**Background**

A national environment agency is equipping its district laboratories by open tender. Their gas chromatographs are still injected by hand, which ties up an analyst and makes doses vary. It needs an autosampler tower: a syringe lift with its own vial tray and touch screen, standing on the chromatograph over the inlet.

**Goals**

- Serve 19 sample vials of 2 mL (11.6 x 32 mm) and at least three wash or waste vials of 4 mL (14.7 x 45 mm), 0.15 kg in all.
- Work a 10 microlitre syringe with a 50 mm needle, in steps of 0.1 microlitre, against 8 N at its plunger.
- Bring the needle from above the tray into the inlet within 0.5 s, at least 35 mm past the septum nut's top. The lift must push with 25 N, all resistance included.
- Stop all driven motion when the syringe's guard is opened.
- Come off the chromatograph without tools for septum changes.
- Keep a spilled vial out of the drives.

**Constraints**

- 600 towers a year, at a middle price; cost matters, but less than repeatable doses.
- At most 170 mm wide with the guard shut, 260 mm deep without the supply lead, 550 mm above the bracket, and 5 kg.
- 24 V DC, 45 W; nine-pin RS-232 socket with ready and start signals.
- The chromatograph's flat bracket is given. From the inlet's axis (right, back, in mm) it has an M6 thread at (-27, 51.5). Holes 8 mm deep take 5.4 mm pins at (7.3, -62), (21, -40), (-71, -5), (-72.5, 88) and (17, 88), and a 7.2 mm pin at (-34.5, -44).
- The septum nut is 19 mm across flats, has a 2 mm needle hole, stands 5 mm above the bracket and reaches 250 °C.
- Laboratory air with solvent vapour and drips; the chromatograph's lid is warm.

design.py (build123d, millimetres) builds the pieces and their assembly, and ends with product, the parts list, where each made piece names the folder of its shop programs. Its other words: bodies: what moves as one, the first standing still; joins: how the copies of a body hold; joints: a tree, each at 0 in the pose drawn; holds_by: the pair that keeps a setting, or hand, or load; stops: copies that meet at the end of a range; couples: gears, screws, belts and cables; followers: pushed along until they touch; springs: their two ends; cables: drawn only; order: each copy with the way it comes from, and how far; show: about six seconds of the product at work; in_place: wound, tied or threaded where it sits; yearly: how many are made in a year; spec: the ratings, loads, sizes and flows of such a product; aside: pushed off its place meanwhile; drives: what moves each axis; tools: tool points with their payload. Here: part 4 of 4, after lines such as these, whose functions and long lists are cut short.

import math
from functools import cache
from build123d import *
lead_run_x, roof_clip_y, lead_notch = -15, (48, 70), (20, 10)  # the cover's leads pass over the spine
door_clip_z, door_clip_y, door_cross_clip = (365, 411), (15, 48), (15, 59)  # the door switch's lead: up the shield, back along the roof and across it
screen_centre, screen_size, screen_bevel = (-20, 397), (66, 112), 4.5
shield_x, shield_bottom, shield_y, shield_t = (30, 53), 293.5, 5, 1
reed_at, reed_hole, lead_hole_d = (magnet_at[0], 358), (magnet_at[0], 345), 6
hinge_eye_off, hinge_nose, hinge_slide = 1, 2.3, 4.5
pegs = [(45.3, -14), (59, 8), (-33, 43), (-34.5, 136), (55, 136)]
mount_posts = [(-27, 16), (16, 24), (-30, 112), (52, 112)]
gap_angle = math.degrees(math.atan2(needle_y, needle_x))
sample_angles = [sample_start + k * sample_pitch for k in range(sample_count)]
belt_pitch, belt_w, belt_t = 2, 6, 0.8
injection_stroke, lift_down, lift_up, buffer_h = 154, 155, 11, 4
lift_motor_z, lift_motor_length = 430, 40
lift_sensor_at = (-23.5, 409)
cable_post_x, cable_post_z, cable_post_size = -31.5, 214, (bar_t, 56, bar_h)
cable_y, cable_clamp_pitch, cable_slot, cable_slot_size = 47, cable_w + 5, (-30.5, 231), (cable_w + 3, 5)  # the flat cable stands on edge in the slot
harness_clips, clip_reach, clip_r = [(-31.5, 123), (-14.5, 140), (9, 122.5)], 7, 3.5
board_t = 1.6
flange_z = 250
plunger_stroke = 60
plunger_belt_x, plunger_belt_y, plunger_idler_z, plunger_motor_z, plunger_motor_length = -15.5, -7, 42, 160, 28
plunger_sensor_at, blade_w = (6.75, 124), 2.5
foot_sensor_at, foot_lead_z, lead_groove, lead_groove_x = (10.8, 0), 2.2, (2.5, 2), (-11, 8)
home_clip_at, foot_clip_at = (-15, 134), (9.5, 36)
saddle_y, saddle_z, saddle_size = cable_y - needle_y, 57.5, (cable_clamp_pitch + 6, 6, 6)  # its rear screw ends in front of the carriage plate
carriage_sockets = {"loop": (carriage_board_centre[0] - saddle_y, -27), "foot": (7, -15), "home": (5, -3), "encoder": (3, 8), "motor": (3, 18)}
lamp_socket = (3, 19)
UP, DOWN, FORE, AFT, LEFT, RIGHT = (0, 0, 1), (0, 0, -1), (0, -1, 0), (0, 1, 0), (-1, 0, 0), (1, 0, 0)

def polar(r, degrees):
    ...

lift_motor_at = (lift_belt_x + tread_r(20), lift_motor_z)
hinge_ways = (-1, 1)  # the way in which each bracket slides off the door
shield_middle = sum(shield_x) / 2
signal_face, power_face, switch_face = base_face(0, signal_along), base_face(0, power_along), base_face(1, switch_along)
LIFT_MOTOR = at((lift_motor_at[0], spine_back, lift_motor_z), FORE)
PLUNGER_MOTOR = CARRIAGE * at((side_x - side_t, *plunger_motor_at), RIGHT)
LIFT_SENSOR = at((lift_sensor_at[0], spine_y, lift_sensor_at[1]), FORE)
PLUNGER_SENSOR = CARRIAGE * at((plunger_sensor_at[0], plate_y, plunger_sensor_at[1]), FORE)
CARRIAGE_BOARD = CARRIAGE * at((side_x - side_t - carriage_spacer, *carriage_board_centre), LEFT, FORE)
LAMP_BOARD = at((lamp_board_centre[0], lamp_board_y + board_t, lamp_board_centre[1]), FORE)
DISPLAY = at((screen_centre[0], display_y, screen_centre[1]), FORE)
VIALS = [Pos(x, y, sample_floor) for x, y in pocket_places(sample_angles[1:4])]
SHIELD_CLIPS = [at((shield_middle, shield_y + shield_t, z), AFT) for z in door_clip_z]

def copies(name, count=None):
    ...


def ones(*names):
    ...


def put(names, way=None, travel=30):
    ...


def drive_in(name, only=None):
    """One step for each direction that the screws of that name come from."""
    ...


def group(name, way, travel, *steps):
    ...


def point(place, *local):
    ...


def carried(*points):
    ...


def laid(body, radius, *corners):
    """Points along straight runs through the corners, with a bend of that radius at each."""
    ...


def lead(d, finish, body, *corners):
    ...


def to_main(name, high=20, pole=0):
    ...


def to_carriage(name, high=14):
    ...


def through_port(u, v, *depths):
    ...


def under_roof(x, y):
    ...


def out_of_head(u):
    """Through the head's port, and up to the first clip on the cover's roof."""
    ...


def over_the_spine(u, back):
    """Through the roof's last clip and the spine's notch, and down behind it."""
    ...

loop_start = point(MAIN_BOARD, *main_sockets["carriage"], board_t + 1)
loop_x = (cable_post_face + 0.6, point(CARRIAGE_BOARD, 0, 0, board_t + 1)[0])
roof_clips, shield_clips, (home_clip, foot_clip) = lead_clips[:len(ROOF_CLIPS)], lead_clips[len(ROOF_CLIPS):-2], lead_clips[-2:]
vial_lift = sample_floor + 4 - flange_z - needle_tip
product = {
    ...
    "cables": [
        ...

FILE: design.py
        lead(2, "grey plastic", "frame", point(LIFT_MOTOR, 0, -21, -5.5 - lift_motor_length), (lift_motor_at[0], 135.5, 385), (28, 118, 376), *to_main("lift encoder")),
        lead(1.6, "grey plastic", "frame", point(LIFT_SENSOR, 0, 13, 1.2), (lift_sensor_at[0], 82.8, 428), (-23, 72, 428), *through_port(-4, 2, 72, 108), (-22, 108, 408), (15, 112, 385), *to_main("lift sensor", 14)),
        lead(1.2, "black plastic", "frame", (reed_at[0], shield_y - 1.5, reed_at[1] - 7), (reed_at[0], shield_y - 5, reed_hole[1]), (reed_at[0], shield_y + 8, reed_hole[1]),
             point(SHIELD_CLIPS[0], 0, 9, 2.5), under_roof(shield_middle, shield_y + shield_t + 2.5), under_roof(shield_middle, door_cross_clip[1]), under_roof(lead_run_x + 2.1, door_cross_clip[1]),
             *over_the_spine(2.1, 108), *to_main("door", 14)),
        lead(2, "grey plastic", "frame", point(DISPLAY, 0, 48, -board_t - 6), (screen_centre[0], 12, screen_centre[1] + 48), *out_of_head(0.3), *over_the_spine(0.3, 116), *to_main("screen", 22)),
        *[lead(d, colour, "frame", point(LAMP_BOARD, lamp_socket[0] + u, lamp_socket[1], board_t + 2), (u - 36, -5.5, 316), (u - 36, 8, 325), (u - 38, 8, 440), *out_of_head(u - 2.2),
               *over_the_spine(u - 2.2, 120), *to_main("lamps", 20, u)) for d, colour, u in ((1.8, "grey plastic", -0.8), (1, "black plastic", 0.8))],
        {"d": 1, "finish": "white plastic", "through": [
            *laid("frame", 4, loop_start, (*loop_start[:2], cable_slot[1]), (cable_slot[0], loop_start[1], cable_slot[1]), (cable_slot[0], 62, cable_slot[1]),
                  (loop_x[0], cable_y, cable_slot[1]), (loop_x[0], cable_y, cable_post_z - 7)),
            ["carriage", (loop_x[1], cable_y, flange_z + saddle_z - 5), UP], ["carriage", (loop_x[1], cable_y, point(CARRIAGE_BOARD, *carriage_sockets["loop"], 0)[2]), UP]]},
        lead(1.6, "black plastic", "carriage", point(PLUNGER_MOTOR, 0, -22.5, 5 - plunger_motor_length), *to_carriage("motor", 19)),
        lead(1.4, "grey plastic", "carriage", point(PLUNGER_MOTOR, 4, -16, -4.5 - plunger_motor_length), *carried((-60.5, 2, 134), (-54, 5, 126)), *to_carriage("encoder", 22)),
        lead(1.2, "grey plastic", "carriage", point(PLUNGER_SENSOR, 0, 13, 1.2), *carried((plunger_sensor_at[0], 9.8, 144), (plunger_sensor_at[0], 19.5, 144), (plunger_sensor_at[0], 19.5, home_clip_at[1]),
                                                                                          (-33, 19.5, home_clip_at[1]), (-39, 11, 128), (-46, 8, 118), (-46, 8, 98)), *to_carriage("home")),
        lead(1.2, "grey plastic", "carriage", *carried((lead_groove_x[1], 12, foot_lead_z), (-12, 12, foot_lead_z), (-13, 9.8, 9), (-22, 9.8, 20), (-30.5, foot_clip_at[0], 24), (-30.5, foot_clip_at[0], 44),
                                                       (-44, foot_clip_at[0], 52), (-46, 9, 68)), *to_carriage("foot")),
    ],
    "order": [
        put("Base plate-1"), put("Inlet guide-1", DOWN, 15), *drive_in("Inlet guide screw"),
        *group("bearings", DOWN, 65, put("Bearing housing-1"),
               *group("spindle", UP, 30, put("Spindle-1"), put(["Spindle bearing outer-2", "Spindle bearing inner-2"], DOWN), put(ones("Bearing spacer", "Spindle sleeve"), DOWN),
                      put(["Spindle bearing outer-1", "Spindle bearing inner-1"], DOWN), put("Wave washer-1", DOWN, 10), put("Spindle clip-1", LEFT, 15))),
        *drive_in("Housing screw"),
        *group("tray motor", DOWN, 30, put(["Tray stator-1", "Tray rotor-1"]), put("Tray driver pulley-1", UP, 20), *drive_in("Tray driver set screw")),
        put(copies("Tray motor washer", 4), UP, 10), *drive_in("Tray motor screw"),
        put("Tray pulley-1", UP, 55), *drive_in("Tray pulley set screw"), {"put": ["Tray belt-1"], "in_place": "wound"}, put("Slit disc-1", UP, 45), *drive_in("Disc screw"),
        *group("tray sensor", RIGHT, 35, put("Sensor bracket-1"), put("Tray sensor-1", LEFT, 15), *drive_in("Tray sensor screw")),
        *drive_in("Sensor bracket screw"), put("Harness bush-1", DOWN, 12),
        put(copies("Connector board post", 2), DOWN, 12), put("Connector board-1", DOWN, 20), *drive_in("Connector board screw"),
        put(copies("Dish post", 3), UP, 12), put(copies("Pedestal post", 2), UP, 12), put("Pedestal-1", UP, 60), *drive_in("Pedestal screw"),
        *group("spine", UP, 70, put("Spine-1"), put("Spine foot-1", AFT), *drive_in("Spine screw"), put(copies("Spine dowel", 2), DOWN, 12),
               *[step for k, way in enumerate(hinge_ways, 1) for step in group(f"hinge {k}", FORE, 30, put(f"Hinge bracket-{k}"), put(f"Hinge pin-{k}", (0, 0, -way), 20))],
               *drive_in("Hinge screw"), put(copies("Rod holder", 3), FORE), *drive_in("Holder screw"), put(copies("Buffer", 2), FORE),
               put("Idler slide-1", FORE), put(copies("Slide washer", 2), FORE), *drive_in("Slide screw"), put("Idler spacer-1", FORE),
               *group("idler", FORE, 30, put("Lift idler-1"), put(["Idler bearing outer-1", "Idler bearing inner-1"], FORE, 15)), *drive_in("Idler screw"),
               *group("lift motor", AFT, 30, put(["Lift stator-1", "Lift rotor-1", "Lift encoder-1"]), put("Lift pulley-1", FORE, 20), *drive_in("Lift pulley set screw")), *drive_in("Lift motor screw"),
               put("Lift sensor-1", FORE), *drive_in("Lift sensor screw"), put("Port bush-1", FORE, 12),
               *group("cable post", FORE, 30, put("Cable post-1"), put("Cable clamp-1", RIGHT), *drive_in("Cable clamp screw")), *drive_in("Cable post screw")),
        *drive_in("Spine foot screw"), {"put": ["Lift belt-1"], "in_place": "wound"},
        *group("carriage", FORE, 80, put("Carriage plate-1"), put(copies("Cradle dowel", 2), FORE, 12), put(copies("Yoke dowel", 2), AFT, 12), put("Plunger rail-1", FORE), *drive_in("Rail screw"),
               put("Belt clamp-1", AFT), *drive_in("Belt clamp screw"),
               *[step for k in (1, 2) for step in group(f"bush {k}", AFT, 30, put(f"Bush block-{k}"), put(f"Ball bushing-{k}", UP))], *drive_in("Bush block screw"),
               put("Yoke-1", AFT), put(copies("Yoke washer", 2), AFT), *drive_in("Yoke screw"), put("Long spring post-1", AFT, 12), put(home_clip, AFT, 12),
               put("Vial sensor-1", FORE), *drive_in("Foot sensor screw"), put("Flange spring-1", FORE),
               *group("cradle", FORE, 30, put("Syringe cradle-1"), put("Syringe clip-1", LEFT, 20)), *drive_in("Cradle screw"),
               put(ones("Syringe barrel", "Syringe needle", "Syringe plunger"), FORE),
               *group("foot", DOWN, 110, put("Needle foot-1"), put("Needle guide-1", DOWN, 12), put(copies("Foot rod", 2), UP, 12), put(copies("Foot spring", 2), UP, 110)), *drive_in("Foot stop screw"),
               *group("slider", UP, 145, put("Rail block-1"), put("Plunger slider-1", FORE), *drive_in("Slider screw")), put("Rail stop-1", FORE, 15), put("Thumb screw-1", FORE, 15),
               {"group": "plunger drive", "steps": [
                   put("Side plate-1"),
                   *group("plunger motor", LEFT, 30, put(["Plunger stator-1", "Plunger rotor-1", "Plunger encoder-1"]), put("Plunger pulley-1", RIGHT, 20), *drive_in("Plunger pulley set screw")),
                   *drive_in("Plunger motor screw"), put("Plunger idler spacer-1", RIGHT), put(["Plunger idler-1", "Plunger idler hub-1"], RIGHT), *drive_in("Plunger idler screw"),
                   put("Plunger idler nut-1", LEFT, 10), {"put": ["Plunger belt-1"], "in_place": "wound"}]},
               {"put": ["@plunger drive"], "path": [[0, -belt_t, 0], [-40, 0, 0]]},
               *drive_in("Side plate screw"), put(copies("Carriage board spacer", 2), LEFT), put("Carriage board-1", LEFT), *drive_in("Carriage board screw"),
               put("Cable saddle-1", LEFT), put("Cable clamp-2", LEFT), *drive_in("Saddle screw"), put(foot_clip, LEFT, 12),
               put("Plunger jaw-1", FORE), *drive_in("Plunger jaw screw"), put("Plunger sensor-1", FORE), *drive_in("Plunger sensor screw")),
        put("Main rod-1", UP, 440), *drive_in("Rod set screw", [0]), put("Lift jaw-1", LEFT, 60), *drive_in("Lift jaw screw"), put("Side rod-1", UP, 290), *drive_in("Rod set screw", [1, 2]),
        put("Home flag-1", LEFT), *drive_in("Flag screw"), put("Balance spring-1", UP, 240), put("Spring post-1", FORE, 15),
        put(copies("Harness clip", len(harness_clips)), AFT, 12), *drive_in("Harness screw"),
        put(copies("Main board post", 4), AFT, 12), put("Main board-1", AFT), *drive_in("Main board screw"), put(copies("Rear shell post", 4), AFT, 12),
        *group("base housing", DOWN, 55, put("Base housing-1"), put(copies("Peg insert", len(pegs) + 1), DOWN, 10), put([*copies("Peg", len(pegs)), "Locating peg-1"], DOWN, 10),
               put(ones("Signal socket shell", "Signal socket insert"), signal_face.z_dir, 20), put(copies("Jack screw", 2), signal_face.z_dir, 15), put(copies("Jack nut", 2), -signal_face.z_dir, 10),
               put("Power socket-1", power_face.z_dir, 20), put("Power socket nut-1", -power_face.z_dir, 14), put("Power switch-1", switch_face.z_dir, 20)),
        put(copies("Mount post", len(mount_posts)), DOWN, 40),
        {"put": ["Dish-1"], "path": [[0, 0, 38], [*polar(-170, gap_angle), 0]]}, *drive_in("Dish screw"),
        {"group": "hub", "steps": [put("Tray hub-1"), put("Tray key-1", UP, 12)]}, {"put": ["@hub"], "path": [[0, 0, 20], [0, -120, 0]]}, *drive_in("Hub set screw"),
        {"put": ["Tray-1"], "path": [[0, 0, 36], [*polar(-170, gap_angle), 0]]}, {"put": ["Hub cap-1"], "path": [[0, 0, 5], [0, -120, 0]]}, *drive_in("Cap screw"),
        *[step for k in range(1, len(VIALS) + 1) for step in ({"group": f"vial {k}", "steps": [put(f"Vial-{k}"), put(f"Vial cap-{k}", UP, 12)]}, {"put": [f"@vial {k}"], "path": [[0, 0, 42], [0, -150, 0]]})],
        *group("front", FORE, 110, put("Front cover-1"),
               *group("shield", AFT, 95, put("Bay shield-1"), put("Door switch-1", FORE, 10), put("Shield bush-1", AFT, 10), put(shield_clips, AFT, 12)), *drive_in("Shield screw"),
               *group("head", FORE, 40, put("Head front-1"), put(["Power lens-1", *copies("Status lens", 2)], AFT, 40), put("Screen gasket-1", AFT, 40),
                      put(ones("Display board", "Display panel"), AFT, 40), *drive_in("Display screw"), put("Lamp board-1", AFT, 40), *drive_in("Lamp board screw"),
                      put("Head back-1", AFT), *drive_in("Head screw")),
               *drive_in("Head mount screw"), {"put": roof_clips, "path": [[0, 0, -8], [0, 100, 0]]}),
        *drive_in("Cover screw"), {"group": "door", "steps": [put("Door-1"), put("Door magnet-1", AFT, 12)]},
        {**put("@door", FORE, 80), "aside": {copy: [0, 0, way * hinge_slide] for k, way in enumerate(hinge_ways)
                                             for copy in (f"Hinge bracket-{k + 1}", f"Hinge pin-{k + 1}", *copies("Hinge screw")[2 * k:2 * k + 2])}},
        put("Rear shell-1", AFT, 65), *drive_in("Rear shell screw"),
        put("Power plug-1", power_face.z_dir, 20), put("Bracket post-1", DOWN, 75), put("Lock screw-1", AFT, 50), put("Septum nut-1", DOWN, 15),
    ],
    "show": [
        {"light": True, "seconds": 0.2},
        {"move": {"tray": -sample_angles[2]}, "seconds": 0.6},
        {"move": {"lift": vial_lift}, "seconds": 0.6},
        {"move": {"plunger": 50}, "seconds": 0.5}, {"move": {"plunger": 0}, "seconds": 0.25}, {"move": {"plunger": 36}, "seconds": 0.6},
        {"move": {"lift": 0}, "seconds": 0.55},
        {"move": {"tray": -360}, "seconds": 1.8},
        {"move": {"lift": -injection_stroke}, "seconds": 0.6},  # 43 of the needle's 50 mm pass the septum nut, into the inlet under the bracket
        {"move": {"plunger": 0}, "seconds": 0.15},
        {"move": {"lift": 0}, "seconds": 0.6},
    ],
    "spec": {
        "grams": 3700,
        "volts": 24, "watts": 45,
        "work": [{"drive": "lift", "by": "motor", "out": "lift", "travel": lift_down + lift_up, "newtons": 25, "rated": 40},
                 {"drive": "plunger", "by": "motor", "out": "plunger", "travel": plunger_stroke, "newtons": 8, "rated": 14}],
    },
}
